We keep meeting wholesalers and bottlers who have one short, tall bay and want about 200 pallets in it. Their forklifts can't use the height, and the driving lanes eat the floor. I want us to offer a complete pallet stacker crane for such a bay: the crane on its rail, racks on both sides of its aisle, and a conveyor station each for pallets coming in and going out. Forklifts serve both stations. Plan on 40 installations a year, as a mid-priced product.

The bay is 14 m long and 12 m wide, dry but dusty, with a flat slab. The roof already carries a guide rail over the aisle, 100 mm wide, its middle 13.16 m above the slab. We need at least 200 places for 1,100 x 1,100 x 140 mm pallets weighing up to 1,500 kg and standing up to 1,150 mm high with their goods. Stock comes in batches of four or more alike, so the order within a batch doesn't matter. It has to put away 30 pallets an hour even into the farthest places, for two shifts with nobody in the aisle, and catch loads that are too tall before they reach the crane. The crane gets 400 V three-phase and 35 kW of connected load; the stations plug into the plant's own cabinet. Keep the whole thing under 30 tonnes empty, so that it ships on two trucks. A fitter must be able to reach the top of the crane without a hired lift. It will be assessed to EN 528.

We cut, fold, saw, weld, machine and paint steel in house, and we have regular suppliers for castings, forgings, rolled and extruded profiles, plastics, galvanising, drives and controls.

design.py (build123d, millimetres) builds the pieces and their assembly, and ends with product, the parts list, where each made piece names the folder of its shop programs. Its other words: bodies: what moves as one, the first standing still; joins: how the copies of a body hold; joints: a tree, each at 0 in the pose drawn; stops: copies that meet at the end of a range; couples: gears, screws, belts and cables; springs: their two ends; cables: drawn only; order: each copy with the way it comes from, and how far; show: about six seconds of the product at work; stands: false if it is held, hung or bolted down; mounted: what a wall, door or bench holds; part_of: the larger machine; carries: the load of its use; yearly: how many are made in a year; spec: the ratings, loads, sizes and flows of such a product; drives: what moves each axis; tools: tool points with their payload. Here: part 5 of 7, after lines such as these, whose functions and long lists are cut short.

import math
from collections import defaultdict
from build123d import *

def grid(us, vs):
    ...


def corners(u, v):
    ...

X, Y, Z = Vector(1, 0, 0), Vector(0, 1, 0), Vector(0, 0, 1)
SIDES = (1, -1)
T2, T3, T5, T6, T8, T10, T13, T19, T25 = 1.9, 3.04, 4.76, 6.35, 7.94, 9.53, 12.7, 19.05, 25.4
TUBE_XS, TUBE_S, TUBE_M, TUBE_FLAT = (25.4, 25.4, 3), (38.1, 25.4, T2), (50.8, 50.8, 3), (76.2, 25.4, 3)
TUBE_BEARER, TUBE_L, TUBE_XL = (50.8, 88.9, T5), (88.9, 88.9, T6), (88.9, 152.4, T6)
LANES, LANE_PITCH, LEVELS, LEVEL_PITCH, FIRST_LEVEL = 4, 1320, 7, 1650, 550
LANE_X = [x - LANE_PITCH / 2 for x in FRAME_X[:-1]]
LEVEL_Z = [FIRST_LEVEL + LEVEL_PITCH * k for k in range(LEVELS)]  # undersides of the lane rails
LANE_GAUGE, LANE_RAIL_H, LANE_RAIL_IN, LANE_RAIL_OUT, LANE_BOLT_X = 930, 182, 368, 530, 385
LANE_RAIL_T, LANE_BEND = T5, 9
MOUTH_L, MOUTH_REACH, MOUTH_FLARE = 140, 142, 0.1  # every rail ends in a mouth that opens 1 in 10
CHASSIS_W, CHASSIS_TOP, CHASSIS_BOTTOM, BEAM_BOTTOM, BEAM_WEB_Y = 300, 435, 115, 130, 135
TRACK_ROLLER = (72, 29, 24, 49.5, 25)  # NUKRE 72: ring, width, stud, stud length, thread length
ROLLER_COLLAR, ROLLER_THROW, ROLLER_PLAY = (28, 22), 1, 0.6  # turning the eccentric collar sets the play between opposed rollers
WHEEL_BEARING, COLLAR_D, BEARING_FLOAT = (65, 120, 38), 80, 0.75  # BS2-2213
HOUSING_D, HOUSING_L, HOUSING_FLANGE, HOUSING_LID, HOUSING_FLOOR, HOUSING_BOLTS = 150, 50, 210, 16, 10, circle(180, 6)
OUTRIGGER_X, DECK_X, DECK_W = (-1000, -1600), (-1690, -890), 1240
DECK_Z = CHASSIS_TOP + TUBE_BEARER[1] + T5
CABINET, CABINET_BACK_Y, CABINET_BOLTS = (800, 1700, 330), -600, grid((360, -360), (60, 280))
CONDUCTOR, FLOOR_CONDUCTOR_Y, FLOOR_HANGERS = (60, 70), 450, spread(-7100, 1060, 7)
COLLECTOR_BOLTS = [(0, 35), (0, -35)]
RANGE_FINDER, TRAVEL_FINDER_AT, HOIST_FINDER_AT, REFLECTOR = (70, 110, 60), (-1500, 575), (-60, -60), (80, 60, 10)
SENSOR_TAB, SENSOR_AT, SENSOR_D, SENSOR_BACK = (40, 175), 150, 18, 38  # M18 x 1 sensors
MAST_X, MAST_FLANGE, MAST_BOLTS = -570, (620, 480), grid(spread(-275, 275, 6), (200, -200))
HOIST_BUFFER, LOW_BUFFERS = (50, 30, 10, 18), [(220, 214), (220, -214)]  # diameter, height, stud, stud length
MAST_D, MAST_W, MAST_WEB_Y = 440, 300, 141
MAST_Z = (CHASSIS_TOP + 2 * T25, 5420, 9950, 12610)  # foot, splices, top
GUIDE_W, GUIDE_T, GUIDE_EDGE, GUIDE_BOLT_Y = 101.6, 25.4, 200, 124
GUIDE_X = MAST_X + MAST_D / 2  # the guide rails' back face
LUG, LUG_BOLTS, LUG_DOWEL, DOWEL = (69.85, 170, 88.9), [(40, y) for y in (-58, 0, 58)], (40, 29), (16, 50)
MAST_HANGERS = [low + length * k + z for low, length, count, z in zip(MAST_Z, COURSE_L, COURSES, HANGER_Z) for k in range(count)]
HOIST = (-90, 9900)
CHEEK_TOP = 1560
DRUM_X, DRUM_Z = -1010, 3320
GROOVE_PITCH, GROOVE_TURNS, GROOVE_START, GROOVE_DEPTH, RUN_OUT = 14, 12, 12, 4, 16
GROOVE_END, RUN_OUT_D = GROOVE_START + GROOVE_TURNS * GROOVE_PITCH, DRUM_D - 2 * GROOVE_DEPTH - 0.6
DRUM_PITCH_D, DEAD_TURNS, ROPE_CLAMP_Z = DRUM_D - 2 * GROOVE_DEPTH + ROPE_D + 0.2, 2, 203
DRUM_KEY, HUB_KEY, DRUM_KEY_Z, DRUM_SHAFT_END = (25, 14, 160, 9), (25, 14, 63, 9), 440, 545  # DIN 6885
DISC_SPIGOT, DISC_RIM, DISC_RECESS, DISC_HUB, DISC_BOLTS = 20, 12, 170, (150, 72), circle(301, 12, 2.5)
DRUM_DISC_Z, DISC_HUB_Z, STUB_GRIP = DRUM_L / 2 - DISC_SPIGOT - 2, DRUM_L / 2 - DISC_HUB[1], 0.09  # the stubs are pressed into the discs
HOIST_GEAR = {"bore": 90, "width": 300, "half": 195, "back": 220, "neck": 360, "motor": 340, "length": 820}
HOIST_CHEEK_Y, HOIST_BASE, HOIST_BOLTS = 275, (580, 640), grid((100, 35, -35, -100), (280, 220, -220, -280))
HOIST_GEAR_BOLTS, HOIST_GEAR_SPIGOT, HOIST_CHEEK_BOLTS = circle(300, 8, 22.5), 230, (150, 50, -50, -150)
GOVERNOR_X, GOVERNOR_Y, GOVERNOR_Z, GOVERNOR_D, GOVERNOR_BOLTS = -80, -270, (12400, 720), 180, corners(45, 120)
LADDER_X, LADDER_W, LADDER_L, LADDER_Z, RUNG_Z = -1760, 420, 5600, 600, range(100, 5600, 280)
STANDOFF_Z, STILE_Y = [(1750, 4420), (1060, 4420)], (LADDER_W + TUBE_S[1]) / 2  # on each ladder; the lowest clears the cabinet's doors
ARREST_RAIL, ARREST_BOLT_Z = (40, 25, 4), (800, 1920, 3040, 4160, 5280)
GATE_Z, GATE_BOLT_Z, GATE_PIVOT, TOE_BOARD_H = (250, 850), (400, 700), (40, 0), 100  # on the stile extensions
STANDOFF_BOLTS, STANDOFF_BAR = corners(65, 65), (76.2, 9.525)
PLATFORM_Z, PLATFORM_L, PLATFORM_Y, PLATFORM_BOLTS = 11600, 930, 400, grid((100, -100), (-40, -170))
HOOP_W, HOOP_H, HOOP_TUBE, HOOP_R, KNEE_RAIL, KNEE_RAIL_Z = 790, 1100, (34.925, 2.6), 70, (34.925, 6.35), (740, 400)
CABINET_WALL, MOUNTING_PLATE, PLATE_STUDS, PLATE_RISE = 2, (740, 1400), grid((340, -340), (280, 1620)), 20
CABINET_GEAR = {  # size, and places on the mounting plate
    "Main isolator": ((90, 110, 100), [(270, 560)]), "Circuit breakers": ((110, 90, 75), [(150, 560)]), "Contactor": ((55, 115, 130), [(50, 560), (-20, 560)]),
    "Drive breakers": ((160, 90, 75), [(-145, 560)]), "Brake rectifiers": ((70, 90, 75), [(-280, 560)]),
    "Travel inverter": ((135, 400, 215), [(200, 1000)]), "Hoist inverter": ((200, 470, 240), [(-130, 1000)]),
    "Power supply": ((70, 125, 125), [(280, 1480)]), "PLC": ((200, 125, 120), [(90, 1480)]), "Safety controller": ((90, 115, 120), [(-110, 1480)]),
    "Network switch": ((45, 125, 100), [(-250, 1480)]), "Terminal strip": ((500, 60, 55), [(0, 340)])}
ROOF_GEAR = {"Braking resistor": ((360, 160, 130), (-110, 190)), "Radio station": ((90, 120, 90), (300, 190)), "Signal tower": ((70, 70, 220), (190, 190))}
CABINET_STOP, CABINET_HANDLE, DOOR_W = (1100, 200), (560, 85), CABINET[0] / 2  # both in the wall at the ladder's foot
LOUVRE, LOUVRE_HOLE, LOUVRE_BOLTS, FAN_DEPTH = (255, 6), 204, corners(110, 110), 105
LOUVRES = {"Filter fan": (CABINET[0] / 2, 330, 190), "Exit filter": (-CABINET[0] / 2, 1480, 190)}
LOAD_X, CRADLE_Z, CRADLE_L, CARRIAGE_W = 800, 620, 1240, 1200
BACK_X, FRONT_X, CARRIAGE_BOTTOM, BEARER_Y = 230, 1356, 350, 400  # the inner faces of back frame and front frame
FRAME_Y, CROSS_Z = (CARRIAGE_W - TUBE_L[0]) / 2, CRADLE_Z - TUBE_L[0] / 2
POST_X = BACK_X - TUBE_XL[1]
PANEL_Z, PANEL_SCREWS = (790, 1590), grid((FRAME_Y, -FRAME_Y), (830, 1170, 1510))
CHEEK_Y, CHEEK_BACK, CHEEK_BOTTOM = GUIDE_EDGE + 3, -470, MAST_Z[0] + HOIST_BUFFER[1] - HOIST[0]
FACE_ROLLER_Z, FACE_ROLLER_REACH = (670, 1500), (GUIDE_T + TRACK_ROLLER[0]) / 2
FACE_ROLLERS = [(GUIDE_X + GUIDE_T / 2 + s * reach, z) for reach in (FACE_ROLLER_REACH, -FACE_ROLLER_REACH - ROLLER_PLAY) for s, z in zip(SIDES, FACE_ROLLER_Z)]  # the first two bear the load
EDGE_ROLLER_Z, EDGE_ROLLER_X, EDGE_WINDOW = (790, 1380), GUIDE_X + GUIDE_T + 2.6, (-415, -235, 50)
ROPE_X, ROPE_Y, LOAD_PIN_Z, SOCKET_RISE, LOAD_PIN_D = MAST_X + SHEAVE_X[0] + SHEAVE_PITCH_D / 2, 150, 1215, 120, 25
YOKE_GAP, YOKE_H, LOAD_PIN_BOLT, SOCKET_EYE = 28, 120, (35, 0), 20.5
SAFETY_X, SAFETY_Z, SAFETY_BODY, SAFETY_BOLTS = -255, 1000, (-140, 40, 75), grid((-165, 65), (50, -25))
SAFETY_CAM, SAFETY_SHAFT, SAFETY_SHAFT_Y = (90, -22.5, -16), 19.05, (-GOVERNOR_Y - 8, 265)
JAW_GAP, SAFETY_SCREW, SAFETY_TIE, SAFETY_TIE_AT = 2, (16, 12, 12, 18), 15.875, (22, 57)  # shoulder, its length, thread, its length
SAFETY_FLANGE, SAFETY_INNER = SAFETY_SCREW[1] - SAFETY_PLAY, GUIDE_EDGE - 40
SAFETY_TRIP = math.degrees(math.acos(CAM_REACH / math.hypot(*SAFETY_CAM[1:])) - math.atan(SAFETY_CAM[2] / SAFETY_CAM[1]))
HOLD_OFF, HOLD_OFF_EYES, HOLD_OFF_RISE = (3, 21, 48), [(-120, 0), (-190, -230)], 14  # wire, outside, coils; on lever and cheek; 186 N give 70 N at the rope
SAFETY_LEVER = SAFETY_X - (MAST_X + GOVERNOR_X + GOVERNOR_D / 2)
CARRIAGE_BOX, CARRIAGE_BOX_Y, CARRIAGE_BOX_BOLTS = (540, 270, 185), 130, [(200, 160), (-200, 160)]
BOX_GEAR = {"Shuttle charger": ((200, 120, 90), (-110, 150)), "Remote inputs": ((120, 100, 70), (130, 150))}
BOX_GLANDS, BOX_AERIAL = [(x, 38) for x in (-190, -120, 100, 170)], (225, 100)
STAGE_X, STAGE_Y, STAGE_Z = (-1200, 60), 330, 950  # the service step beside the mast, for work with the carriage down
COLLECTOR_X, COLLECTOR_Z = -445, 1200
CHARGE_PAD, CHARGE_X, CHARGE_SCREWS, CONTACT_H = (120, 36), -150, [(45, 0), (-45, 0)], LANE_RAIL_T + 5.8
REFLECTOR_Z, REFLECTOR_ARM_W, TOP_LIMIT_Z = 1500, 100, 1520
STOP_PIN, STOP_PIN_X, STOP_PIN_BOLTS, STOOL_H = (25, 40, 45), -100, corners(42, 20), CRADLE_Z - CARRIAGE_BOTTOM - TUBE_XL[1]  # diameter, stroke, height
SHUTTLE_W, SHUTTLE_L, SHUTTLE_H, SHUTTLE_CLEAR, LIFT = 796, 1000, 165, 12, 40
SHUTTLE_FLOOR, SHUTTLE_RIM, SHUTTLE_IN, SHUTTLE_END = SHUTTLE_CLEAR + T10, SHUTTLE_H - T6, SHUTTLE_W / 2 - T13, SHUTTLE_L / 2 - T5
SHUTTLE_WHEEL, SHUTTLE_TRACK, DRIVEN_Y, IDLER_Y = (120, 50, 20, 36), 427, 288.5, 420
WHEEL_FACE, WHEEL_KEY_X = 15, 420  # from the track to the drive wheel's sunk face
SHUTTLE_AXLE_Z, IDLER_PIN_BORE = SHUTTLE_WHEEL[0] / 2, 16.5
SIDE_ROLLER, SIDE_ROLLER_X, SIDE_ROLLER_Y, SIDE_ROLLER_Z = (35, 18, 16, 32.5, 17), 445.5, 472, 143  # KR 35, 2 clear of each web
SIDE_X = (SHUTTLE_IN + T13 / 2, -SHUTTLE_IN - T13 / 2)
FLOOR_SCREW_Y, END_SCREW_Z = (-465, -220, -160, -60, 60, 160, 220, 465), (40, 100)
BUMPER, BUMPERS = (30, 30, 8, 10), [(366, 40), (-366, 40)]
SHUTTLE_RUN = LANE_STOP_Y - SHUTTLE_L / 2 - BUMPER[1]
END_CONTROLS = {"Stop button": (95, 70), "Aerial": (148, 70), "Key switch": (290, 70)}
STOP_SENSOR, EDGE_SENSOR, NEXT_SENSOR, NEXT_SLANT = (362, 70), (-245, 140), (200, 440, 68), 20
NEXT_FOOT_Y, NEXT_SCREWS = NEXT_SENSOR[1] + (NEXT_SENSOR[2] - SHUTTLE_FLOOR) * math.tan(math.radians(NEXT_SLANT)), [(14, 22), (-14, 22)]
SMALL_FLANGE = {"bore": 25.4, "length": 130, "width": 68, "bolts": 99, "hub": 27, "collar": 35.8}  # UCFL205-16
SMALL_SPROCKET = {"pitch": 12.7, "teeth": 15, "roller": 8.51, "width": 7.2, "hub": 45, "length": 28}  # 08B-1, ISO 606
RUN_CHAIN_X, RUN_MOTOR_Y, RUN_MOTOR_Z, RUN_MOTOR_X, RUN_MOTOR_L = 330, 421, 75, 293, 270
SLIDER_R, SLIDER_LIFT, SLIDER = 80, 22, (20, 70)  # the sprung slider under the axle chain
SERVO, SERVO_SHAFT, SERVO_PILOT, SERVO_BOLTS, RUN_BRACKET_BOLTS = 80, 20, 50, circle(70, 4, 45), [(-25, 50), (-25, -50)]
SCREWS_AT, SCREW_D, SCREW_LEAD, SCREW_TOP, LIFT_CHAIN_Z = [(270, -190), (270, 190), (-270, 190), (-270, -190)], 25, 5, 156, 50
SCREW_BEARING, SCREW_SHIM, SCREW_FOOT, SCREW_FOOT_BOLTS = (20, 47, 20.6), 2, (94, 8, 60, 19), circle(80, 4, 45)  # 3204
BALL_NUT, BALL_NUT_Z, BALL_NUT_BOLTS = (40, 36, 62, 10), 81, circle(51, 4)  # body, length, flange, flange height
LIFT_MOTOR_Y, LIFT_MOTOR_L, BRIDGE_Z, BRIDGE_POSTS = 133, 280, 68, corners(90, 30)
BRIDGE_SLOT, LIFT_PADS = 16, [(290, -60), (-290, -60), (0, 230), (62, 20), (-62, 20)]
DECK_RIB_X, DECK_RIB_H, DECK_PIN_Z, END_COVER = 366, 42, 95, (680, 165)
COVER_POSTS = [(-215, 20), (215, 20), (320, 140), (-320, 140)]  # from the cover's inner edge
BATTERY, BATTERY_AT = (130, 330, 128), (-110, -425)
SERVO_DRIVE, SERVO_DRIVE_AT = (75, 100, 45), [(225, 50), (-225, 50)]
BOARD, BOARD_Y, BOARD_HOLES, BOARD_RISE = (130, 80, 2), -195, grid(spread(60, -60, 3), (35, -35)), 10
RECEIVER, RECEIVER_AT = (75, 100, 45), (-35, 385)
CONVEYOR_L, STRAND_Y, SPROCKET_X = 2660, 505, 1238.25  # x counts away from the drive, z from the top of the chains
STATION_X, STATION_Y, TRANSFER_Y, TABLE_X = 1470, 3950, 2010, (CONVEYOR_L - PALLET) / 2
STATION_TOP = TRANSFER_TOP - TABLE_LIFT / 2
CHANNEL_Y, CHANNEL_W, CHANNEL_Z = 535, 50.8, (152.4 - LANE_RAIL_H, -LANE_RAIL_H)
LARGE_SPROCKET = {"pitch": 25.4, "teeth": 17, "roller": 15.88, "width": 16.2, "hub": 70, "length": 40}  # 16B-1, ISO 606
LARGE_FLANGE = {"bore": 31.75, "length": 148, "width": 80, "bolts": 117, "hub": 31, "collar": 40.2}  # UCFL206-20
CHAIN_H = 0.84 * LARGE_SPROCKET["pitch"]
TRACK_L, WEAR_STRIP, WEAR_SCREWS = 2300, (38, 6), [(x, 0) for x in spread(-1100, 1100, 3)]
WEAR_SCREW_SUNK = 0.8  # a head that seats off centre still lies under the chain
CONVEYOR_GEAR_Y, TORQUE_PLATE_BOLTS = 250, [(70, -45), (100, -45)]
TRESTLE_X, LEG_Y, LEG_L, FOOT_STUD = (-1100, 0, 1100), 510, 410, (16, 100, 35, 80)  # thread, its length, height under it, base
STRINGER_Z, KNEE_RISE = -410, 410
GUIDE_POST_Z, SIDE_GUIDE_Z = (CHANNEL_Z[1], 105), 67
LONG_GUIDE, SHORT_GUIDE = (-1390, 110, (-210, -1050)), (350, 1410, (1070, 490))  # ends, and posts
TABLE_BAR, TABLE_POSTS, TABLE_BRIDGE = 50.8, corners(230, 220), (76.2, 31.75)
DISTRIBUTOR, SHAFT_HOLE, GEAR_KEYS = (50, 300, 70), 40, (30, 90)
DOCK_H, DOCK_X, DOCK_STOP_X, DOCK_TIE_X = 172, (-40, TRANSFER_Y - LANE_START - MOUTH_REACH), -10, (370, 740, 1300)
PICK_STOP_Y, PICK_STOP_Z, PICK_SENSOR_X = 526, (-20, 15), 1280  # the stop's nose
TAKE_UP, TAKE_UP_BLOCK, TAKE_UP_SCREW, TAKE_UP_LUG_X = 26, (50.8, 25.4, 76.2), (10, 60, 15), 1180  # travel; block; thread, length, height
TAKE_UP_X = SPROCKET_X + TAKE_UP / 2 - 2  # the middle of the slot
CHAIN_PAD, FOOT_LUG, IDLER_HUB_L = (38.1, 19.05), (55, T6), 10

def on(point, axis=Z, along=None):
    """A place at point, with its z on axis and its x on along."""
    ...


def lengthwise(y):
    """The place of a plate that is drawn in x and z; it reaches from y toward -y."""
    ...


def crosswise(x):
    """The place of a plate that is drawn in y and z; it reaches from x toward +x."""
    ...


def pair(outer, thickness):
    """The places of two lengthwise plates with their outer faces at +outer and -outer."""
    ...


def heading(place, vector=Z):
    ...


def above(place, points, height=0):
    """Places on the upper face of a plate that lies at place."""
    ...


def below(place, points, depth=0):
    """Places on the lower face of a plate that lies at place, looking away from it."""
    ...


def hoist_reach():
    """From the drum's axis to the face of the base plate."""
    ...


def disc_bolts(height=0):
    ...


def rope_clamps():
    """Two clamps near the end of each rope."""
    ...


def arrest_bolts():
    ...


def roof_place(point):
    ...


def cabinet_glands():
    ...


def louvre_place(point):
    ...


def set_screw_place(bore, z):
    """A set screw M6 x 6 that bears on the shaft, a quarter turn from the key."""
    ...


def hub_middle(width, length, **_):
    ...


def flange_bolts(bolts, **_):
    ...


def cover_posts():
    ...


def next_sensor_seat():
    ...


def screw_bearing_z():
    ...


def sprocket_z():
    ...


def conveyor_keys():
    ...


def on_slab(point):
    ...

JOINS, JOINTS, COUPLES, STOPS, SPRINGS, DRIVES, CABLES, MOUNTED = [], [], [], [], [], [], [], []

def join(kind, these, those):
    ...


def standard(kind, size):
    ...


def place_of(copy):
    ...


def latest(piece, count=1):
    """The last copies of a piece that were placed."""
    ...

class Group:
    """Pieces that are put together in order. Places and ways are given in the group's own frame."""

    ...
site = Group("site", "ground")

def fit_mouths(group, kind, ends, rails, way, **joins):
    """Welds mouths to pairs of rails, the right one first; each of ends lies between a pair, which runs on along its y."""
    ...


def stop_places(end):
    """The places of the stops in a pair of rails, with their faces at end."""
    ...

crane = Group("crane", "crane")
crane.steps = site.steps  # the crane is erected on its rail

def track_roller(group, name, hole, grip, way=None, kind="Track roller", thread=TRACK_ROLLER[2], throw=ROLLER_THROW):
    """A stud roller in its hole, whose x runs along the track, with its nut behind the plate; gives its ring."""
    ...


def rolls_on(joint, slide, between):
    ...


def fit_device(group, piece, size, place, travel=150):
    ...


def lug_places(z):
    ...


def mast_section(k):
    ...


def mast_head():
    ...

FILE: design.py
def hoist_unit():
    hoist = Group("hoist unit", "crane", Pos(DRUM_X, 0, DRUM_Z))
    axis, wall = on((0, 0, 0), -Y, Z), crosswise(hoist_reach())
    turns = hoist.hinge("drum", axis)
    base = hoist.put("Hoist base", wall)
    hoist.put("Gear cheek", lengthwise(T19 - HOIST_CHEEK_Y), -X, weld=base)
    gear = axis * Pos(0, 0, HOIST_CHEEK_Y)
    drive = hoist.unit({"Hoist gearmotor": None, "Hoist gear output": turns}, gear)
    hoist.screw("Bolt", 16, 45, below(gear, HOIST_GEAR_BOLTS, T19))

    drum = Group("drum", turns, hoist.frame * axis)
    shell = drum.put("Drum")
    for s, stub, place in ((1, "Drum drive stub", Location()), (-1, "Drum end stub", Location((0, 0, 0), (*DISC_BOLTS[0], 0), 180))):
        end = Group(stub.lower(), turns, drum.frame * place)
        journal = end.put(stub)
        if s > 0:
            end.put("Hub key", Pos(HOIST_GEAR["bore"] / 2, 0, DISC_HUB_Z + DISC_HUB[1] / 2), X)
        join("press", journal, end.put("Drum disc", way=-Z))
        drum.take(end, Z * s)
    drum.screw("Bolt", 10, 30, disc_bolts(DISC_RIM))
    drum.put("Drum key", Pos(HOIST_GEAR["bore"] / 2, 0, DRUM_KEY_Z), X)
    drum.put("Right rope turns", Location((0, 0, GROOVE_END - DEAD_TURNS * GROOVE_PITCH), (0, 0, 90)), "wound", linked=shell)
    drum.put("Left rope turns", Location((0, 0, -GROOVE_END), (0, 0, 90)), "wound", linked=shell)
    drum.put("Rope clamp", rope_clamps())
    drum.screw("Bolt", 12, 35, [clamp * Pos(0, 0, 18) for clamp in rope_clamps()])
    hoist.take(drum, Y, 900)
    hoist.screw("Bolt", 20, 45, [axis * Pos(0, 0, DRUM_SHAFT_END + 16)], turns)

    hoist.put("Bearing cheek", lengthwise(HOIST_CHEEK_Y), Y)
    hoist.screw("Bolt", 12, 40, above(wall, [(HOIST_CHEEK_Y - T25 / 2, z) for z in HOIST_CHEEK_BOLTS], T19))
    face = on((0, HOIST_CHEEK_Y, 0), Y, Z)
    hoist.bearing("Roller bearing", face * Pos(0, 0, -HOUSING_FLOOR - WHEEL_BEARING[2]), turns, shaft=latest("Drum end stub"))
    hoist.put("Closed housing", face)
    hoist.screw("Bolt", 12, 35, above(face, HOUSING_BOLTS, HOUSING_LID))
    COUPLES.append({"follows": turns, "drive": "hoist", "ratio": 360 / (math.pi * DRUM_PITCH_D), "cable": True})
    DRIVES.append({"joint": "hoist", "by": drive, "rated": 25000, "peak": 40000, "speed": 830, "brake": True})  # 143 N m x 30 x 0.95 at the drum
    return hoist


def fit_guard_rail(group, hoop, rail, place, floor, heights):
    group.put(rail, [place * Pos(0, 0, z) for z in heights], Y, weld=group.put(hoop, place, weld=floor))


def fit_access():
    back = MAST_X - MAST_D / 2
    for k in range(2):
        ladder = Group(f"ladder {k + 1}", "crane", Pos(0, 0, LADDER_Z + LADDER_L * k))
        stiles = ladder.put("Ladder stile", [Pos(LADDER_X, s * STILE_Y, 0) for s in SIDES])
        ladder.put("Ladder rung", [on((LADDER_X, -LADDER_W / 2, z), Y) for z in RUNG_Z], X, weld=stiles)
        for z in STANDOFF_Z[k]:
            bar = ladder.put("Standoff bar", Pos(LADDER_X + TUBE_S[0] / 2, 0, z), X, weld=stiles)
            ladder.put("Standoff foot", on((back - T6, 0, z), X), weld=ladder.put("Standoff", on((back - T6, 0, z), -X), X, weld=bar))
        if k:
            join("weld", stiles, ladder.put("Stile extension", [Pos(LADDER_X, s * STILE_Y, LADDER_L) for s in SIDES]))
        crane.take(ladder, [-X * 5, -Y * 1000])
        crane.screw("Bolt", 12, 20, [place for z in STANDOFF_Z[k] for place in above(ladder.frame * on((back, 0, z), -X), STANDOFF_BOLTS, T6)])
    rail = Pos(LADDER_X - TUBE_S[0] / 2, -STILE_Y, LADDER_Z)
    crane.put("Fall arrest rail", rail, -X)
    crane.put(standard("Screw", "M6x16"), [head for bolt in arrest_bolts() for head in below(rail * bolt, [(0, 0)], ARREST_RAIL[2] + TUBE_S[2])], travel=60)
    crane.nut(6, [rail * bolt for bolt in arrest_bolts()], 30)
    stage = Group("platform", "crane", Pos(back - T13, 0, PLATFORM_Z))
    bearers = stage.put("Platform bearer", [on((0, s * PLATFORM_Y, -T5 - TUBE_BEARER[1] / 2), -X) for s in SIDES], weld=stage.put("Platform back", crosswise(0)))
    floor = stage.put("Platform floor", Pos(0, 0, -T5), weld=bearers)
    for s in SIDES:
        edge = Pos(30 + HOOP_W / 2 - PLATFORM_L, s * PLATFORM_Y, 0)
        fit_guard_rail(stage, "Guard hoop", "Knee rail", edge, floor, KNEE_RAIL_Z)
        stage.put("Toe board", edge * lengthwise(0), Z, weld=floor)
    crane.take(stage, [-X * 4, Y * 1000])
    crane.screw("Bolt", 12, 25, below(stage.frame * crosswise(0), PLATFORM_BOLTS))
    post = place_of("Stile extension-1")
    swings = crane.hinge("platform gate", post * Pos(*GATE_PIVOT, GATE_Z[0] + 20), range=[0, 90], holds_by="hand")
    _, gate = crane.unit({"Platform gate hinge": None, "Platform gate": swings}, post, X)
    crane.put(standard("Screw", "M6x8"), [post * on((TUBE_S[0] / 2 - TUBE_S[2], 0, z), -X) for z in GATE_BOLT_Z], travel=60)
    STOPS.append({"joint": swings, "at": 0, "between": [gate, "Stile extension-2"]})


def fit_stop_button(group, place, wall, piece="Stop button", tail=50):
    group.put(piece, place, travel=tail + 10)
    group.put("Stop button nut", below(place, [(0, 0)], wall), travel=tail)


CABINET_AT = on((sum(DECK_X) / 2, CABINET_BACK_Y, DECK_Z), Y, -X)  # its doors open over the service deck


def fit_cabinet():
    cabinet = Group("cabinet", "crane", CABINET_AT)
    cabinet.put("Cabinet")
    cabinet.put("Cable gland", cabinet_glands())
    cabinet.put("Mounting plate", Pos(0, 0, PLATE_RISE), travel=CABINET[2])
    cabinet.screw("Bolt", 8, 16, above(Location(), PLATE_STUDS, PLATE_RISE + T3))
    for piece, point in (("Stop button", CABINET_STOP), ("Isolator handle", CABINET_HANDLE)):
        fit_stop_button(cabinet, on((CABINET[0] / 2, *point), X), CABINET_WALL, piece, 90)
    for piece, (size, points) in CABINET_GEAR.items():
        for point in points:
            fit_device(cabinet, piece, size, Pos(*point, PLATE_RISE + T3))
    for piece, (size, point) in ROOF_GEAR.items():
        fit_device(cabinet, piece, size, roof_place(point))
    for piece, point in LOUVRES.items():
        cabinet.put(piece, louvre_place(point))
        cabinet.bolt(6, LOUVRE[1] + CABINET_WALL, above(louvre_place(point), LOUVRE_BOLTS, LOUVRE[1]))
    crane.take(cabinet, [Z * 40, -Y * 500])
    crane.bolt(10, CABINET_WALL + T5, [CABINET_AT * on((x, CABINET_WALL, z), Y) for x, z in CABINET_BOLTS])
    middle = CABINET_AT * Pos(0, CABINET[1] / 2, 0)
    for turn in (0, 180):
        crane.put("Cabinet door", middle * Rot(0, 0, turn) * Pos(-DOOR_W / 2, -CABINET[1] / 2, 0), [Y * 2, -X * 1600])


def erect_mast(carriage):
    foot = Pos(MAST_X, 0, MAST_Z[0])
    crane.take(mast_section(0))
    crane.bolt(24, 2 * T25, above(foot, MAST_BOLTS))
    STOPS.append({"joint": "hoist", "at": HOIST[0], "between": ["Carriage cheek-1", crane.put("Hoist buffer", above(foot, LOW_BUFFERS))[0]]})
    crane.take(carriage, Z, MAST_Z[1])
    crane.slide("hoist", "carriage", (GUIDE_X, 0, CHEEK_TOP), Z, HOIST)
    for upper, z, grip in ((mast_section(1), MAST_Z[1], 2 * LUG[2]), (mast_section(2), MAST_Z[2], 2 * LUG[2]), (mast_head(), MAST_Z[3], LUG[2] + T25)):
        crane.take(upper)
        for lug in lug_places(z - LUG[2]):
            crane.bolt(20, grip, below(Pos(MAST_X, 0, 0) * lug, LUG_BOLTS))
    crane.take(hoist_unit(), -X)
    crane.screw("Bolt", 12, 35, below(Pos(DRUM_X, 0, DRUM_Z) * crosswise(hoist_reach()), HOIST_BOLTS))
    for stand, pulley, z in zip(("Governor", "Rope tensioner"), ("Governor pulley", "Tension pulley"), GOVERNOR_Z):
        seat = on((MAST_X + GOVERNOR_X, -MAST_WEB_Y, z), -Y)
        crane.unit({stand: None, pulley: crane.hinge(pulley.lower(), seat * Pos(0, 0, -GOVERNOR_Y - MAST_WEB_Y))}, seat)
        crane.screw("Bolt", 8, 16, above(seat, GOVERNOR_BOLTS, 8))
    bar = on((MAST_X, MAST_WEB_Y, 0), Y, Z)
    crane.put("Mast conductor", bar)
    crane.screw("Bolt", 8, 16, above(bar, [(z, CONDUCTOR[0] - 5) for z in MAST_HANGERS], T6))
    arm = Pos(OUTRIGGER_X[1], FLOOR_CONDUCTOR_Y, 0)
    crane.put("Floor collector", arm, [X * 150, Z * 60, Y * 300])
    crane.screw("Bolt", 8, 16, below(arm * Pos(0, 0, CHASSIS_TOP), COLLECTOR_BOLTS, 6))
    crane.put("Carriage collector", CARRIAGE_COLLECTOR_AT, body="carriage")
    crane.screw("Bolt", 8, 20, above(CARRIAGE_COLLECTOR_AT, COLLECTOR_BOLTS, 6), "carriage")
    fit_access()
    fit_cabinet()


CARRIAGE_BOX_AT = on((BACK_X - TUBE_L[0] / 2 - CARRIAGE_BOX_BOLTS[0][1], CARRIAGE_BOX_Y, CHEEK_TOP), X)
CARRIAGE_COLLECTOR_AT = on((COLLECTOR_X, CHEEK_Y + T25, COLLECTOR_Z), Y)
# Sensors: overhang on each side, shuttle at home, and the hoist's lower and upper limits
CARRIAGE_SENSORS = [Location((LOAD_X, y + s * TUBE_BEARER[0] / 2, CROSS_Z + 15), (0, 0, 90 - 90 * s)) for y, s in ((BEARER_Y, 1), (-BEARER_Y, -1), (BEARER_Y, -1))]
CARRIAGE_SENSORS.append(Location((BACK_X - TUBE_L[0], 100, CROSS_Z + 15), (0, 180, 0)) * Rot(0, 0, -90))
CARRIAGE_SENSORS.append(Location((CHEEK_BACK, -CHEEK_Y - T25 / 2, TOP_LIMIT_Z), (0, 0, 90)))


def fit_safety_gear(car):
    axis, face = on((SAFETY_X, 0, SAFETY_Z), -Y), CHEEK_Y + T25
    frame = Group("safety frame", "safety frame")
    car.slide("safety float", frame.body, axis.position, X, (0, JAW_GAP), holds_by="load")
    trips = frame.hinge("safety gear", axis, range=[SAFETY_TRIP, 0], after={"safety float": JAW_GAP})
    for s, gear, cam in zip(SIDES, ("Safety gear", "Far safety gear"), ("Safety cam", "Far safety cam")):
        seat = axis * Pos(0, 0, s * face)
        car.unit({gear: frame.body, cam: trips}, seat, -Y * s, 75)
        car.put("Safety screw", (above if s > 0 else below)(seat, SAFETY_BOLTS), travel=35)
    car.put("Safety tie", axis * Pos(*SAFETY_TIE_AT), X, body=frame.body)
    car.screw("Screw", 8, 100, above(axis, [SAFETY_TIE_AT], face + SAFETY_FLANGE) + below(axis, [SAFETY_TIE_AT], face + SAFETY_FLANGE), frame.body)
    linkage, lever = Group("safety linkage", trips, axis), SAFETY_SHAFT_Y[0]
    shaft = linkage.put("Safety shaft")
    linkage.put("Safety lever", Pos(0, 0, lever - T6), weld=shaft)
    linkage.put("Rope grip", Pos(-SAFETY_LEVER, 0, lever))
    car.take(linkage, -Y, 600)
    car.put("Spring pin", [Pos(SAFETY_X, s * (face + 19), SAFETY_Z) for s in SIDES], travel=100, body=trips, press=shaft)

    # The spring holds the cams open against the governor rope's inertia, and the jaws off the rails.
    start, end = (place.position for place in above(axis, HOLD_OFF_EYES, lever + HOLD_OFF_RISE - HOLD_OFF[0] / 2))
    posts = list(zip(HOLD_OFF_EYES, (lever, face), (20, 70), (trips, car.body)))
    for eye, seat, _, body in posts:
        car.put(standard("Nut", "M10"), above(axis, [eye], seat), travel=20, body=body)
    spring = car.put("Hold-off spring", on(start, (end - start).normalized(), Y), -Y)
    for eye, _, length, body in posts:
        car.screw("Bolt", 10, length, above(axis, [eye], lever + HOLD_OFF_RISE), body)
    SPRINGS.append({"copy": spring[0], "from": [trips, on_slab(start)], "to": [car.body, on_slab(end)]})
    STOPS.extend({"joint": joint, "at": at, "between": between} for joint, at, *between in (
        ("safety float", 0, "Safety gear-1", "Safety screw-1"), ("safety float", JAW_GAP, "Safety gear-1", "Safety screw-1"),
        (trips, 0, "Safety cam-1", "Safety gear-1"), (trips, SAFETY_TRIP, "Safety cam-1", "Lower guide rail-2")))


def fit_cradle(car):
    """Two rails with their mouths, and a pin at each end that keeps the shuttle aboard until a lane or a dock faces that end."""
    cradle = Group("cradle rails", "carriage", Pos(LOAD_X, 0, CRADLE_Z))
    turns = [Rot(0, 0, turn) for turn in (0, 180)]
    rails = cradle.put("Cradle rail", turns)
    for s, turn in zip(SIDES, turns):
        fit_mouths(cradle, "cradle", [turn * Pos(0, MOUTH_REACH - CRADLE_L / 2, 0)], rails[::s], -Y * s)
    car.take(cradle)
    car.bolt(10, LANE_RAIL_T + TUBE_BEARER[1], above(cradle.frame, corners(LANE_BOLT_X, BEARER_Y), LANE_RAIL_T))
    for k, s in enumerate(SIDES, 1):
        name, foot, ends = f"stop pin {k}", Pos(LOAD_X + STOP_PIN_X, s * FRAME_Y, CRADLE_Z - STOOL_H), (-STOP_PIN[1], 0)
        unit = car.unit({"Stop pin drive": None, "Stop pin": name}, foot)
        car.screw("Screw", 8, 20, above(foot, STOP_PIN_BOLTS, 10))
        car.slide(name, name, foot.position + Z * STOOL_H, Z, ends)
        STOPS.extend({"joint": name, "at": end, "between": unit[::-1]} for end in ends)
        DRIVES.append({"joint": name, "by": unit, "rated": 60, "peak": 100, "speed": 200})


def build_carriage():
    car = Group("carriage", "carriage")
    sides = car.put("Side beam", [on((POST_X, s * FRAME_Y, CARRIAGE_BOTTOM + TUBE_XL[1] / 2), X) for s in SIDES], Z)
    posts = car.put("Back post", [Location((POST_X + TUBE_XL[1] / 2, s * FRAME_Y, CARRIAGE_BOTTOM + TUBE_XL[1]), (0, 0, -90)) for s in SIDES])
    legs = car.put("Front leg", [Location((FRONT_X + TUBE_L[0] / 2, s * FRAME_Y, CARRIAGE_BOTTOM), (0, 0, 90 - 90 * s)) for s in SIDES], X)
    join("weld", posts + legs, sides + sides)
    front = car.put("Front beam", on((FRONT_X + TUBE_L[0] / 2, 0, CROSS_Z), -Y), Z, weld=legs)
    beams = car.put("Back beam", [on((BACK_X - TUBE_L[0] / 2, 0, z), -Y) for z in (CROSS_Z, CHEEK_TOP - TUBE_L[1] / 2)], -X, weld=posts)
    bearers = car.put("Cradle bearer", [on((LOAD_X, s * BEARER_Y, CROSS_Z), X) for s in SIDES], Z, weld=front + beams[:1])
    cheeks = car.put("Carriage cheek", pair(CHEEK_Y + T25, T25), -X, weld=beams)
    pivot = on((ROPE_X, 0, LOAD_PIN_Z), X)
    car.put("Yoke plate", [pivot * Pos(0, 0, z) for z in (-YOKE_GAP / 2 - T19, YOKE_GAP / 2)], Z, 500, weld=cheeks)
    edge_seats = [[on((EDGE_ROLLER_X, s * (GUIDE_EDGE + (ROLLER_PLAY + TRACK_ROLLER[0]) / 2), z), -X, Y * s) for z in EDGE_ROLLER_Z] for s in SIDES]
    for s, seats, cheek in zip(SIDES, edge_seats, cheeks):
        car.put("Edge roller lug", [seat * Pos(0, 0, -T25) for seat in seats], Y * s, weld=[cheek])
    join("weld", car.put("Sensor tab", CARRIAGE_SENSORS, Z), bearers + bearers[:1] + beams[:1] + cheeks[1:])
    car.put("Reflector arm", Pos(*HOIST_FINDER_AT, REFLECTOR_Z), weld=beams[1:])
    join("weld", sides + sides, car.put("Cradle stool", [Location((LOAD_X + x, y, CRADLE_Z - STOOL_H), (0, 0, 90)) for x, y in corners(SHUTTLE_TRACK, FRAME_Y)]))
    bearer = car.put("Stage bearer", on((POST_X, FRAME_Y, STAGE_Z - T6 - TUBE_BEARER[1] / 2), -X), weld=posts[:1])
    floor = car.put("Stage floor", Pos(0, 0, STAGE_Z - T6), weld=bearer)
    fit_guard_rail(car, "Stage hoop", "Stage knee rail", Pos(STAGE_X[0] + 30 + HOOP_W / 2, FRAME_Y, STAGE_Z), floor, KNEE_RAIL_Z[:1])

    for k, (s, seats) in enumerate(zip(SIDES, edge_seats), 1):
        rollers = [(on((x, s * CHEEK_Y, z), -Y * s, Z), None) for x, z in FACE_ROLLERS] + [(seat * Rot(0, 0, 90), [-X * 52, Y * s * 100]) for seat in seats]
        for n, (seat, way) in enumerate(rollers, 1):
            name = f"carriage roller {6 * (k - 1) + n}"
            ring = track_roller(car, name, seat, T25, way)
            if n <= len(FACE_ROLLER_Z):
                rolls_on(name, "hoist", [ring, f"Lower guide rail-{k}"])

    rocker = Group("equaliser", car.hinge("equaliser", pivot, range=[-8, 8], holds_by="load"), pivot)
    rocker.put("Equaliser", Pos(0, 0, -T25 / 2))
    eyes = [Pos(s * ROPE_Y, SOCKET_RISE, 0) for s in SIDES]
    rocker.put("Wedge socket", eyes, Y)
    rocker.bolt(20, 42, [eye * Pos(0, 0, 21) for eye in eyes])
    car.take(rocker, Z, 500)
    head = pivot * Pos(0, 0, YOKE_GAP / 2 + T19)
    car.put("Load pin", head, travel=80)
    car.screw("Bolt", 8, 20, above(head, [LOAD_PIN_BOLT], 6))

    fit_safety_gear(car)
    car.put("Sensor", [tab * Pos(0, SENSOR_AT, 0) for tab in CARRIAGE_SENSORS], travel=50)
    fit_device(car, "Reflector", REFLECTOR, on((*HOIST_FINDER_AT, REFLECTOR_Z), -Z))
    fit_cradle(car)
    contact = Pos(LOAD_X + CHARGE_X, BEARER_Y, CRADLE_Z)
    car.put("Grommet", contact * Pos(0, 0, -TUBE_BEARER[1]), -Z, 20, snap=bearers[:1])
    car.put("Charging contact", contact)
    car.screw("Sunk screw", 5, 16, above(contact, CHARGE_SCREWS, CONTACT_H))
    box = Group("carriage box", "carriage", CARRIAGE_BOX_AT)
    box.put("Carriage box")
    box.put("Cable gland", below(Location(), BOX_GLANDS))
    for piece, (size, point) in BOX_GEAR.items():
        fit_device(box, piece, size, Pos(*point, 12))
    car.take(box)
    car.screw("Bolt", 8, 16, [CARRIAGE_BOX_AT * on((x, CABINET_WALL, z), Y) for x, z in CARRIAGE_BOX_BOLTS])
    car.put("Carriage box door", CARRIAGE_BOX_AT)
    car.put("Back panel", crosswise(BACK_X), travel=20)
    car.screw("Screw", 6, 12, above(crosswise(BACK_X), PANEL_SCREWS, T3))
    return car


SHUTTLE_AT = Pos(LOAD_X, 0, CRADLE_Z + LANE_RAIL_T)
NEXT_SENSOR_FOOT = Pos(-NEXT_SENSOR[0], NEXT_FOOT_Y, SHUTTLE_FLOOR)
END_COVER_AT = Pos(0, SHUTTLE_L / 2 - END_COVER[1], SHUTTLE_RIM)
EDGE_SENSOR_SEAT = Pos(*EDGE_SENSOR, T5 - 18)  # flush with the cover


def fit_sprocket(group, piece, sizes, bore, place, body=None, travel=60, way=None):
    """Key, sprocket and set screw; unless a way is given, the sprocket comes on with its hub ahead."""
    group.put("Servo key" if bore == SERVO_SHAFT else "Small key", place * Pos(bore / 2, 0, hub_middle(**sizes)), heading(place, X), 10, body)
    sprocket = group.put(piece, place, -heading(place) if way is None else way, travel, body)
    group.put("Set screw", place * set_screw_place(bore, sizes["length"] / 2), travel=20, body=body)
    return sprocket[0]


def fit_flange_bearing(group, piece, sizes, place, fixed, way):
    """Slides a bearing unit onto the group's shaft and locks it there."""
    group.unit({piece: fixed, piece + " insert": None}, place, way)
    group.put("Set screw", place * set_screw_place(sizes["bore"], sizes["collar"] - 4.5), travel=40)


def chained(follows, drive, between, chain, **more):
    COUPLES.append({"follows": follows, "drive": drive, "between": between, "belt": chain[0], **more})


def fit_chain_pads(group, points, z):
    group.put("Chain pad", above(Location(), points, z), travel=30)
    group.screw("Sunk screw", 5, 25, above(Location(), points, z + CHAIN_PAD[1]))

def fit_running_gear(shuttle):
    bore, sprockets, seats = SMALL_FLANGE["bore"], {}, []
    axles = {"motor axle": (DRIVEN_Y, SIDES), "second axle": (-DRIVEN_Y, (-1,))}
    for name, (y, chains) in axles.items():
        axle = Group(name, shuttle.hinge(name, on((0, y, SHUTTLE_AXLE_Z), X)), SHUTTLE_AT)
        axle.put("Shuttle axle", on((0, y, SHUTTLE_AXLE_Z), X, Z))
        sprockets[name] = [fit_sprocket(axle, "Axle sprocket", SMALL_SPROCKET, bore, on((s * RUN_CHAIN_X, y, SHUTTLE_AXLE_Z), -X * s, Z), travel=170) for s in chains]
        for s in SIDES:
            seats.append(on((s * SHUTTLE_IN, y, SHUTTLE_AXLE_Z), -X * s, -Y * s))
            fit_flange_bearing(axle, "Axle bearing", SMALL_FLANGE, seats[-1], "shuttle", X * s)
        shuttle.take(axle)
    for s, x in zip(SIDES, SIDE_X):
        side = Group(f"shuttle side {s}", "shuttle", SHUTTLE_AT)
        side.put("Side roller lug", [Location((s * SIDE_ROLLER_X, end * SIDE_ROLLER_Y, SIDE_ROLLER_Z - T19), (0, 0, 90 - 90 * s)) for end in SIDES], X * s,
                 weld=side.put("Shuttle side", crosswise(x - T13 / 2)))
        shuttle.take(side, X * s)
    shuttle.screw("Sunk screw", 6, 20, below(Pos(0, 0, SHUTTLE_CLEAR), grid(SIDE_X, FLOOR_SCREW_Y)))
    shuttle.screw("Screw", 12, 25, [place for seat in seats for place in above(seat, flange_bolts(**SMALL_FLANGE), 14)])
    for k, (s, end) in enumerate(corners(1, 1), 1):
        track_roller(shuttle, f"side roller {k}", Pos(s * SIDE_ROLLER_X, end * SIDE_ROLLER_Y, SIDE_ROLLER_Z), T19, kind="Side roller", thread=SIDE_ROLLER[2], throw=0)
        seat = on((s * SHUTTLE_W / 2, end * IDLER_Y, SHUTTLE_AXLE_Z), X * s)
        hub = seat * Pos(0, 0, SHUTTLE_TRACK - (SHUTTLE_WHEEL[3] + SHUTTLE_W) / 2)
        shuttle.put("Idler pin", seat)
        _, wheel = shuttle.unit({"Idler wheel hub": None, "Idler wheel": shuttle.hinge(f"idler {k}", hub * Pos(0, 0, SHUTTLE_WHEEL[3] / 2))}, hub)
        shuttle.screw("Bolt", 16, 60, [hub * Pos(0, 0, SHUTTLE_WHEEL[3])])
        rolls_on(f"idler {k}", "run", [wheel, f"Cradle rail-{1 + (s < 0)}"])
    for name, (y, _) in axles.items():
        hubs = [on((s * SHUTTLE_TRACK, y, SHUTTLE_AXLE_Z), X * s, Z) for s in SIDES]
        shuttle.put("Small key", [hub * Pos(bore / 2, 0, WHEEL_KEY_X - SHUTTLE_TRACK) for hub in hubs], Z, body=name)
        rolls_on(name, "run", [shuttle.put("Drive wheel", hubs, body=name)[0], "Cradle rail-1"])
        shuttle.put("End washer", [hub * Pos(0, 0, WHEEL_FACE) for hub in hubs], travel=20, body=name)
        shuttle.screw("Bolt", 10, 20, [hub * Pos(0, 0, WHEEL_FACE + T5) for hub in hubs], name)

    motor, face = Group("run drive", "shuttle", SHUTTLE_AT), on((RUN_MOTOR_X, RUN_MOTOR_Y, RUN_MOTOR_Z), -X, Z)
    foot = Pos(RUN_MOTOR_X, RUN_MOTOR_Y, SHUTTLE_FLOOR)
    motor.put("Run motor bracket", foot)
    drive = motor.unit({"Run gearmotor": None, "Run gear output": motor.hinge("run motor", face)}, face)
    motor.screw("Screw", 6, 16, below(face, SERVO_BOLTS, T5))
    pinion = fit_sprocket(motor, "Small sprocket", SMALL_SPROCKET, SERVO_SHAFT, face * Pos(0, 0, RUN_MOTOR_X - RUN_CHAIN_X), "run motor")
    shuttle.take(motor)
    shuttle.screw("Screw", 8, 12, above(foot, RUN_BRACKET_BOLTS, T5))
    chained("run motor", "motor axle", [pinion, sprockets["motor axle"][0]], shuttle.put("Motor chain", crosswise(RUN_CHAIN_X), "threaded"))
    fit_device(shuttle, "Chain tensioner", SLIDER, Pos(-RUN_CHAIN_X, 0, SHUTTLE_FLOOR))
    chained("second axle", "motor axle", [sprockets["second axle"][0], sprockets["motor axle"][1]], shuttle.put("Axle chain", crosswise(-RUN_CHAIN_X), "threaded"))
    DRIVES.append({"joint": "run", "by": drive, "rated": 1250, "peak": 2500, "speed": 750, "brake": True})  # 3.2 N m x 25 x 0.94 at the wheels


def fit_lift(shuttle):
    sprockets, nuts = [], []
    for k, (x, y) in enumerate(SCREWS_AT, 1):
        jack = Group(f"lifting screw {k}", "shuttle", SHUTTLE_AT * Pos(x, y, 0))
        turns = jack.hinge(f"screw {k}", Pos(0, 0, screw_bearing_z() + SCREW_BEARING[2] / 2))
        nuts.append([jack.copy("Ball screw", Location(), turns), jack.copy("Ball nut", Pos(0, 0, BALL_NUT_Z), "deck")])
        jack.steps.append({"put": nuts[-1]})
        jack.put("Deck post", Pos(0, 0, BALL_NUT_Z + BALL_NUT[3]), body="deck")
        jack.screw("Screw", 5, 20, below(Pos(0, 0, BALL_NUT_Z), BALL_NUT_BOLTS), "deck")
        sprockets.append(fit_sprocket(jack, "Small sprocket", SMALL_SPROCKET, SERVO_SHAFT, Pos(0, 0, LIFT_CHAIN_Z), turns))
        jack.put("Shim ring", Pos(0, 0, screw_bearing_z() + SCREW_BEARING[2]), -Z, body=turns)
        # The bearing is pressed into its foot first; a sleeve through the foot's bore then presses the inner ring onto the screw.
        foot = Group(f"screw foot {k}", "shuttle", jack.frame)
        foot.bearing("Screw bearing", Pos(0, 0, screw_bearing_z()), turns, foot.put("Screw foot", Pos(0, 0, SHUTTLE_FLOOR)), nuts[-1][:1])
        jack.take(foot, -Z, 150)
        shuttle.take(jack)
        shuttle.screw("Screw", 6, 16, above(Pos(x, y, SHUTTLE_FLOOR), SCREW_FOOT_BOLTS, SCREW_FOOT[1]))
    motor, bridge = Group("lift drive", "shuttle", SHUTTLE_AT), Pos(0, LIFT_MOTOR_Y, BRIDGE_Z)
    motor.put("Lift motor bridge", bridge)
    drive = motor.unit({"Lift gearmotor": None, "Lift gear output": motor.hinge("lift motor", bridge * Pos(0, 0, T6))}, bridge * Pos(0, 0, T6))
    motor.screw("Screw", 6, 16, below(bridge, SERVO_BOLTS))
    pinion = fit_sprocket(motor, "Small sprocket", SMALL_SPROCKET, SERVO_SHAFT, on((0, LIFT_MOTOR_Y, LIFT_CHAIN_Z), -Z), "lift motor", way=-Z)
    shuttle.put("Bridge post", above(bridge, BRIDGE_POSTS, SHUTTLE_FLOOR - BRIDGE_Z))
    shuttle.take(motor)
    shuttle.screw("Screw", 6, 60, above(bridge, BRIDGE_POSTS, T6))
    fit_chain_pads(shuttle, LIFT_PADS, SHUTTLE_FLOOR)
    chain = shuttle.put("Lift chain", Pos(0, 0, LIFT_CHAIN_Z), "threaded")
    for k, pair_of in enumerate(nuts, 1):
        COUPLES.append({"follows": f"screw {k}", "drive": "lift", "ratio": -360 / SCREW_LEAD, "between": pair_of, "unit": True})
    chained("lift motor", "screw 1", [pinion, sprockets[0]], chain, crossed=True)
    DRIVES.append({"joint": "lift", "by": drive, "rated": 25000, "peak": 40000, "speed": 16, "brake": True})  # 2.4 N m x 15 x 0.92 on a lead of 5


def build_shuttle():
    shuttle = Group("shuttle", "shuttle", SHUTTLE_AT)
    shuttle.put("Shuttle floor", Pos(0, 0, SHUTTLE_CLEAR))
    pad = below(Pos(0, 0, SHUTTLE_CLEAR), [(CHARGE_X, BEARER_Y)])[0]
    shuttle.put("Charging pad", pad)
    shuttle.screw("Sunk screw", 5, 12, above(pad, CHARGE_SCREWS, SHUTTLE_CLEAR - 6))
    fit_running_gear(shuttle)
    fit_lift(shuttle)
    for s in SIDES:
        end = on((0, s * SHUTTLE_END, 0), Y * s, -X * s)
        panel = Group(f"shuttle end {s}", "shuttle", SHUTTLE_AT * end)
        panel.put("Shuttle end")
        bumpers = panel.put("Bumper", above(Location(), BUMPERS, T5))
        panel.put("Sensor", Pos(*STOP_SENSOR), travel=50)
        for piece, point in END_CONTROLS.items():
            fit_stop_button(panel, Pos(*point, T5), T5, piece)
        foot = Rot(0, 0, 90 - 90 * s) * NEXT_SENSOR_FOOT
        shuttle.put("Sensor bracket", foot)
        shuttle.screw("Screw", 5, 10, above(foot, NEXT_SCREWS, T3))
        shuttle.put("Sensor", foot * next_sensor_seat(), travel=50)
        shuttle.take(panel, Y * s)
        shuttle.screw("Screw", 6, 16, above(end, grid(SIDE_X, END_SCREW_Z), T5))
        STOPS.append({"joint": "run", "at": s * SHUTTLE_RUN, "between": [bumpers[0], f"Lane stop-{2 if s > 0 else 2 * LANES * (LEVELS + 1)}"]})
    fit_device(shuttle, "Battery", BATTERY, Location((*BATTERY_AT, SHUTTLE_FLOOR), (0, 0, 90)))
    for point in SERVO_DRIVE_AT:
        fit_device(shuttle, "Servo drive", SERVO_DRIVE, Pos(*point, SHUTTLE_FLOOR))
    fit_device(shuttle, "Safety receiver", RECEIVER, Pos(*RECEIVER_AT, SHUTTLE_FLOOR))
    board = Pos(0, BOARD_Y, SHUTTLE_FLOOR + BOARD_RISE)
    shuttle.put("Board standoff", above(board, BOARD_HOLES, -BOARD_RISE))
    shuttle.put("Control board", board)
    shuttle.screw("Screw", 3, 6, above(board, BOARD_HOLES, BOARD[2]))
    shuttle.put("Cover post", above(Location(), cover_posts(), SHUTTLE_FLOOR))
    for turn in (0, 180):
        cover = Rot(0, 0, turn) * END_COVER_AT
        lid = Group(f"end cover {turn}", "shuttle", SHUTTLE_AT * cover)
        lid.put("End cover")
        lid.put("Sensor", EDGE_SENSOR_SEAT, -Z, 20)
        shuttle.take(lid)
        shuttle.screw("Sunk screw", 5, 16, above(cover, COVER_POSTS, T5))
    deck = Group("deck", "deck", SHUTTLE_AT)
    top = deck.put("Lifting deck", Pos(0, 0, SHUTTLE_RIM))
    ribs = deck.put("Deck rib", [crosswise(s * DECK_RIB_X - T13 / 2) for s in SIDES], -Z, weld=top)
    shuttle.take(deck)
    shuttle.screw("Sunk screw", 5, 16, [Pos(x + u, y + v, SHUTTLE_H) for x, y in SCREWS_AT for u, v in BALL_NUT_BOLTS], "deck")
    pins = shuttle.screw("Screw", 12, 40, [on((s * SHUTTLE_W / 2, 0, DECK_PIN_Z), X * s) for s in SIDES])
    shuttle.slide("lift", "deck", (0, 0, SHUTTLE_H), Z, (0, LIFT))
    STOPS.extend([{"joint": "lift", "at": 0, "between": top + ["Shuttle side-1"]}, {"joint": "lift", "at": LIFT, "between": [ribs[0], pins[0]]}])
    site.take(shuttle)
    docked = {**at_lane(0, 0), "stop pin 1": -STOP_PIN[1], "stop pin 2": -STOP_PIN[1]}
    Group("cradle", "carriage").slide("run", "shuttle", SHUTTLE_AT.position, Y, (-SHUTTLE_RUN, SHUTTLE_RUN), after=docked, lifts_off=True, comes_out=True)


def at_lane(lane, level):
    return {"travel": LANE_X[lane] - LOAD_X, "hoist": LEVEL_Z[level] - CRADLE_Z}


def tie_places(xs):
    return [on((x, -CHANNEL_Y - CHANNEL_W, CHANNEL_Z[1] - TUBE_M[1] / 2), Y) for x in xs]


def chain_conveyor(name, frame, top, extras, foot="Levelling foot", pads=TRESTLE_X):
    """Two chains along x, driven at the -x end; extras welds on what only this conveyor has."""
    unit, bottom = Group(name + " conveyor", "ground", frame * Pos(0, 0, top)), CHANNEL_Z[1]
    ties = unit.put("Cross tie", tie_places(TRESTLE_X), Z)
    channels, legs = [], []
    for s, piece in zip(SIDES, ("Left channel", "Right channel")):
        channels += unit.put(piece, Location((0, s * CHANNEL_Y, 0), (0, 0, 90 - 90 * s)), weld=ties)
        unit.put("Chain track", on((0, s * (CHANNEL_Y - TUBE_M[0] / 2), -CHAIN_H - WEAR_STRIP[1] - TUBE_M[1] / 2), X * s, Y * s), Z, weld=channels[-1:])
        unit.put("Take-up plate", on((TAKE_UP_X, s * CHANNEL_Y, sprocket_z()), -Y * s), weld=channels[-1:])
        unit.put("Take-up lug", on((TAKE_UP_LUG_X, s * (CHANNEL_Y + T6), sprocket_z()), X, -Z * s), Y * s, weld=channels[-1:])
    for x, tie in zip(TRESTLE_X, ties):
        ends = [Pos(x, s * LEG_Y, bottom - TUBE_M[1] - LEG_L) for s in SIDES]
        legs.append(unit.put("Conveyor leg", ends, -Z, weld=[tie]))
        join("weld", unit.put("Leg plate", [end * Pos(0, 0, -T10) for end in ends], -Z), legs[-1])
    axis = on((-SPROCKET_X, 0, sprocket_z()), -Y)
    gear = axis * Pos(0, 0, CONVEYOR_GEAR_Y)
    unit.put("Torque plate", gear * Pos(0, 0, -T6), Z, weld=ties[:1])
    extras(unit, ties, channels, legs)
    unit.put(foot, [Pos(x, s * LEG_Y, -top) for x in TRESTLE_X for s in SIDES], -Z)
    strips = [Pos(0, s * STRAND_Y, -CHAIN_H - WEAR_STRIP[1]) for s in SIDES]
    unit.put("Wear strip", strips)
    unit.screw("Sunk screw", 5, 12, [place for strip in strips for place in above(strip, WEAR_SCREWS, WEAR_STRIP[1] - WEAR_SCREW_SUNK)])
    fit_chain_pads(unit, grid(pads, (STRAND_Y, -STRAND_Y)), bottom)  # under the return strands

    bore, shaft = LARGE_FLANGE["bore"], Group(name + " shaft", unit.hinge(name, axis), unit.frame)
    seats = [on((-SPROCKET_X, s * (CHANNEL_Y + T6), sprocket_z()), Y * s, -X * s) for s in SIDES]
    unit.screw("Bolt", 12, 35, [place for seat in seats for place in below(seat, flange_bolts(**LARGE_FLANGE), T6)])
    DRIVES.append({"joint": name, "by": unit.unit({"Conveyor gearmotor": None, "Conveyor gear output": name}, gear, Z), "rated": 255, "peak": 450, "speed": 208, "brake": True})
    unit.screw("Bolt", 10, 20, below(gear, TORQUE_PLATE_BOLTS, T6))
    hubs = [on((-SPROCKET_X, s * STRAND_Y, sprocket_z()), -Y * s) for s in SIDES]
    sprockets = unit.put("Drive sprocket", hubs, Z, body=name)
    shaft.put("Conveyor shaft", axis)
    shaft.put("Small key", [axis * Pos(bore / 2, 0, z) for z in conveyor_keys()], X)
    unit.take(shaft, -Y, 1200)
    unit.put("Set screw", [hub * set_screw_place(bore, LARGE_SPROCKET["length"] / 2) for hub in hubs], travel=20, body=name)
    for k, (s, sprocket, seat) in enumerate(zip(SIDES, sprockets, seats), 1):
        bearing = Group(f"{name} bearing {k}", name, unit.frame)
        fit_flange_bearing(bearing, "Shaft bearing", LARGE_FLANGE, seat, "ground", None)
        unit.take(bearing, Y * s)
        unit.nut(12, above(seat, flange_bolts(**LARGE_FLANGE), 14))
        hub = on((SPROCKET_X, s * STRAND_Y, sprocket_z()), -Y * s)
        _, idler = unit.unit({"Idler sprocket hub": None, "Idler sprocket": unit.hinge(f"{name} idler {k}", hub)}, hub, Z, 200)
        web, (width, height, _), (thread, length, rise) = on((SPROCKET_X, s * (CHANNEL_Y + T6), sprocket_z()), Y * s), TAKE_UP_BLOCK, TAKE_UP_SCREW
        unit.put("Take-up block", web)
        unit.screw("Bolt", 20, 70, [web * Pos(0, 0, height)])
        unit.put(standard("Screw", f"M{thread}x{length}"), web * on((-width / 2 - length, 0, rise), -X), travel=300)
        chained(f"{name} idler {k}", name, [idler, sprocket], unit.put("Conveyor chain", lengthwise(s * STRAND_Y), "threaded"))
    site.take(unit)
    return unit.frame


def pick_sensor(side):
    return on((PICK_SENSOR_X, side * (CHANNEL_Y + CHANNEL_W - T6), CHANNEL_Z[0]), -Y * side, X * side)


def dock(side):
    """Gussets for the legs, the shuttle's rails with their mouths and stops, and the stops and the sensor for the pallet that it picks up."""

    def extras(unit, ties, channels, legs):
        for n, s in enumerate(SIDES):
            gussets = unit.put("Leg gusset", [on((x, s * (LEG_Y + TUBE_M[1] / 2), CHANNEL_Z[1]), Y * s, -X * s) for x in TRESTLE_X], weld=[channels[n]])
            join("weld", [trestle[n] for trestle in legs], gussets)
        *inner, outer = unit.put("Cross tie", tie_places(DOCK_TIE_X), -Z, weld=channels)
        middle, mouth, end = (Location((x, 0, CHANNEL_Z[1]), (0, 0, 90)) for x in (sum(DOCK_X) / 2, DOCK_X[1], DOCK_STOP_X))
        rails = unit.put("Docking rail", [middle * Rot(0, 0, turn) for turn in (0, 180)], weld=ties[1:] + inner)
        fit_mouths(unit, "dock", [mouth], rails, Z, weld=[outer])
        join("weld", rails, unit.put("Dock stop", stop_places(end), Z))
        join("weld", channels, unit.put("Pick stop", [on(((CONVEYOR_L + T13) / 2, 0, 0), X * s, Y * s) for s in SIDES], X))
        unit.put("Pick sensor tab", pick_sensor(side), Z, weld=[channels[side < 0]])
        unit.put("Sensor", pick_sensor(side) * Pos(0, SENSOR_AT, 0), travel=50)

    return extras


def strut_place(foot, toward):
    """A brace that rises from the floor plate at foot toward the level direction toward."""
    return on(Vector(foot) + Z * T6, (toward + Z).normalized(), toward.cross(Z))


def station_frame(side):
    """Stringers, pallet guides and the corner table's bridges; the guides are open toward the aisle."""
    def extras(unit, ties, channels, legs):
        edge = CHANNEL_Y + CHANNEL_W
        for k, x in enumerate(TRESTLE_X):
            unit.put("Leg tie", on((x, 0, STRINGER_Z), -Y), -Z, weld=legs[k])
        for n, s in enumerate(SIDES):
            for k, x in enumerate(TRESTLE_X[:2]):
                unit.put("Stringer", on((x + TUBE_M[0] / 2, s * LEG_Y, STRINGER_Z), X), Y * s, weld=[legs[k][n], legs[k + 1][n]])
        for piece, (start, _, xs), s in (("Long side guide", LONG_GUIDE, 1), ("Long side guide", LONG_GUIDE, -1), ("Short side guide", SHORT_GUIDE, side)):
            posts = unit.put("Guide post", [Pos(x, s * (edge + TUBE_S[1] / 2), GUIDE_POST_Z[0]) for x in xs], Y * s, weld=[channels[s < 0]])
            unit.put(piece, on((start, s * (edge - TUBE_FLAT[1] / 2), SIDE_GUIDE_Z), X, Z), Z, weld=posts)
        posts = unit.put("Guide post", [Pos((CONVEYOR_L + TUBE_S[0]) / 2, s * (CHANNEL_Y + TUBE_S[1] / 2 - 4), GUIDE_POST_Z[0]) for s in SIDES], X)
        join("weld", posts, channels)
        unit.put("Pallet stop", on(((CONVEYOR_L + TUBE_S[0]) / 2, 4 - CHANNEL_Y, SIDE_GUIDE_Z), Y, Z), Z, weld=posts)
        bridges = unit.put("Table bridge", [Pos(TABLE_X + x, 0, CHANNEL_Z[1]) for x, _ in TABLE_POSTS[::2]], Y, 1300, weld=channels)
        join("press", unit.put("Table bush", above(Pos(TABLE_X, 0, CHANNEL_Z[1]), TABLE_POSTS)), [bridge for bridge in bridges for _ in SIDES])
        foot = Vector(TRESTLE_X[2] + TUBE_M[0] / 2 + KNEE_RISE, side * LEG_Y, -STATION_TOP)
        unit.put("Floor plate", on(foot, Z, -X), -Z, weld=unit.put("Knee brace", strut_place(foot, -X), X, weld=[legs[2][side < 0]]))
        fit_device(unit, "Field distributor", DISTRIBUTOR, Pos(0, 0, STRINGER_Z + TUBE_M[1] / 2), 50)
    return extras
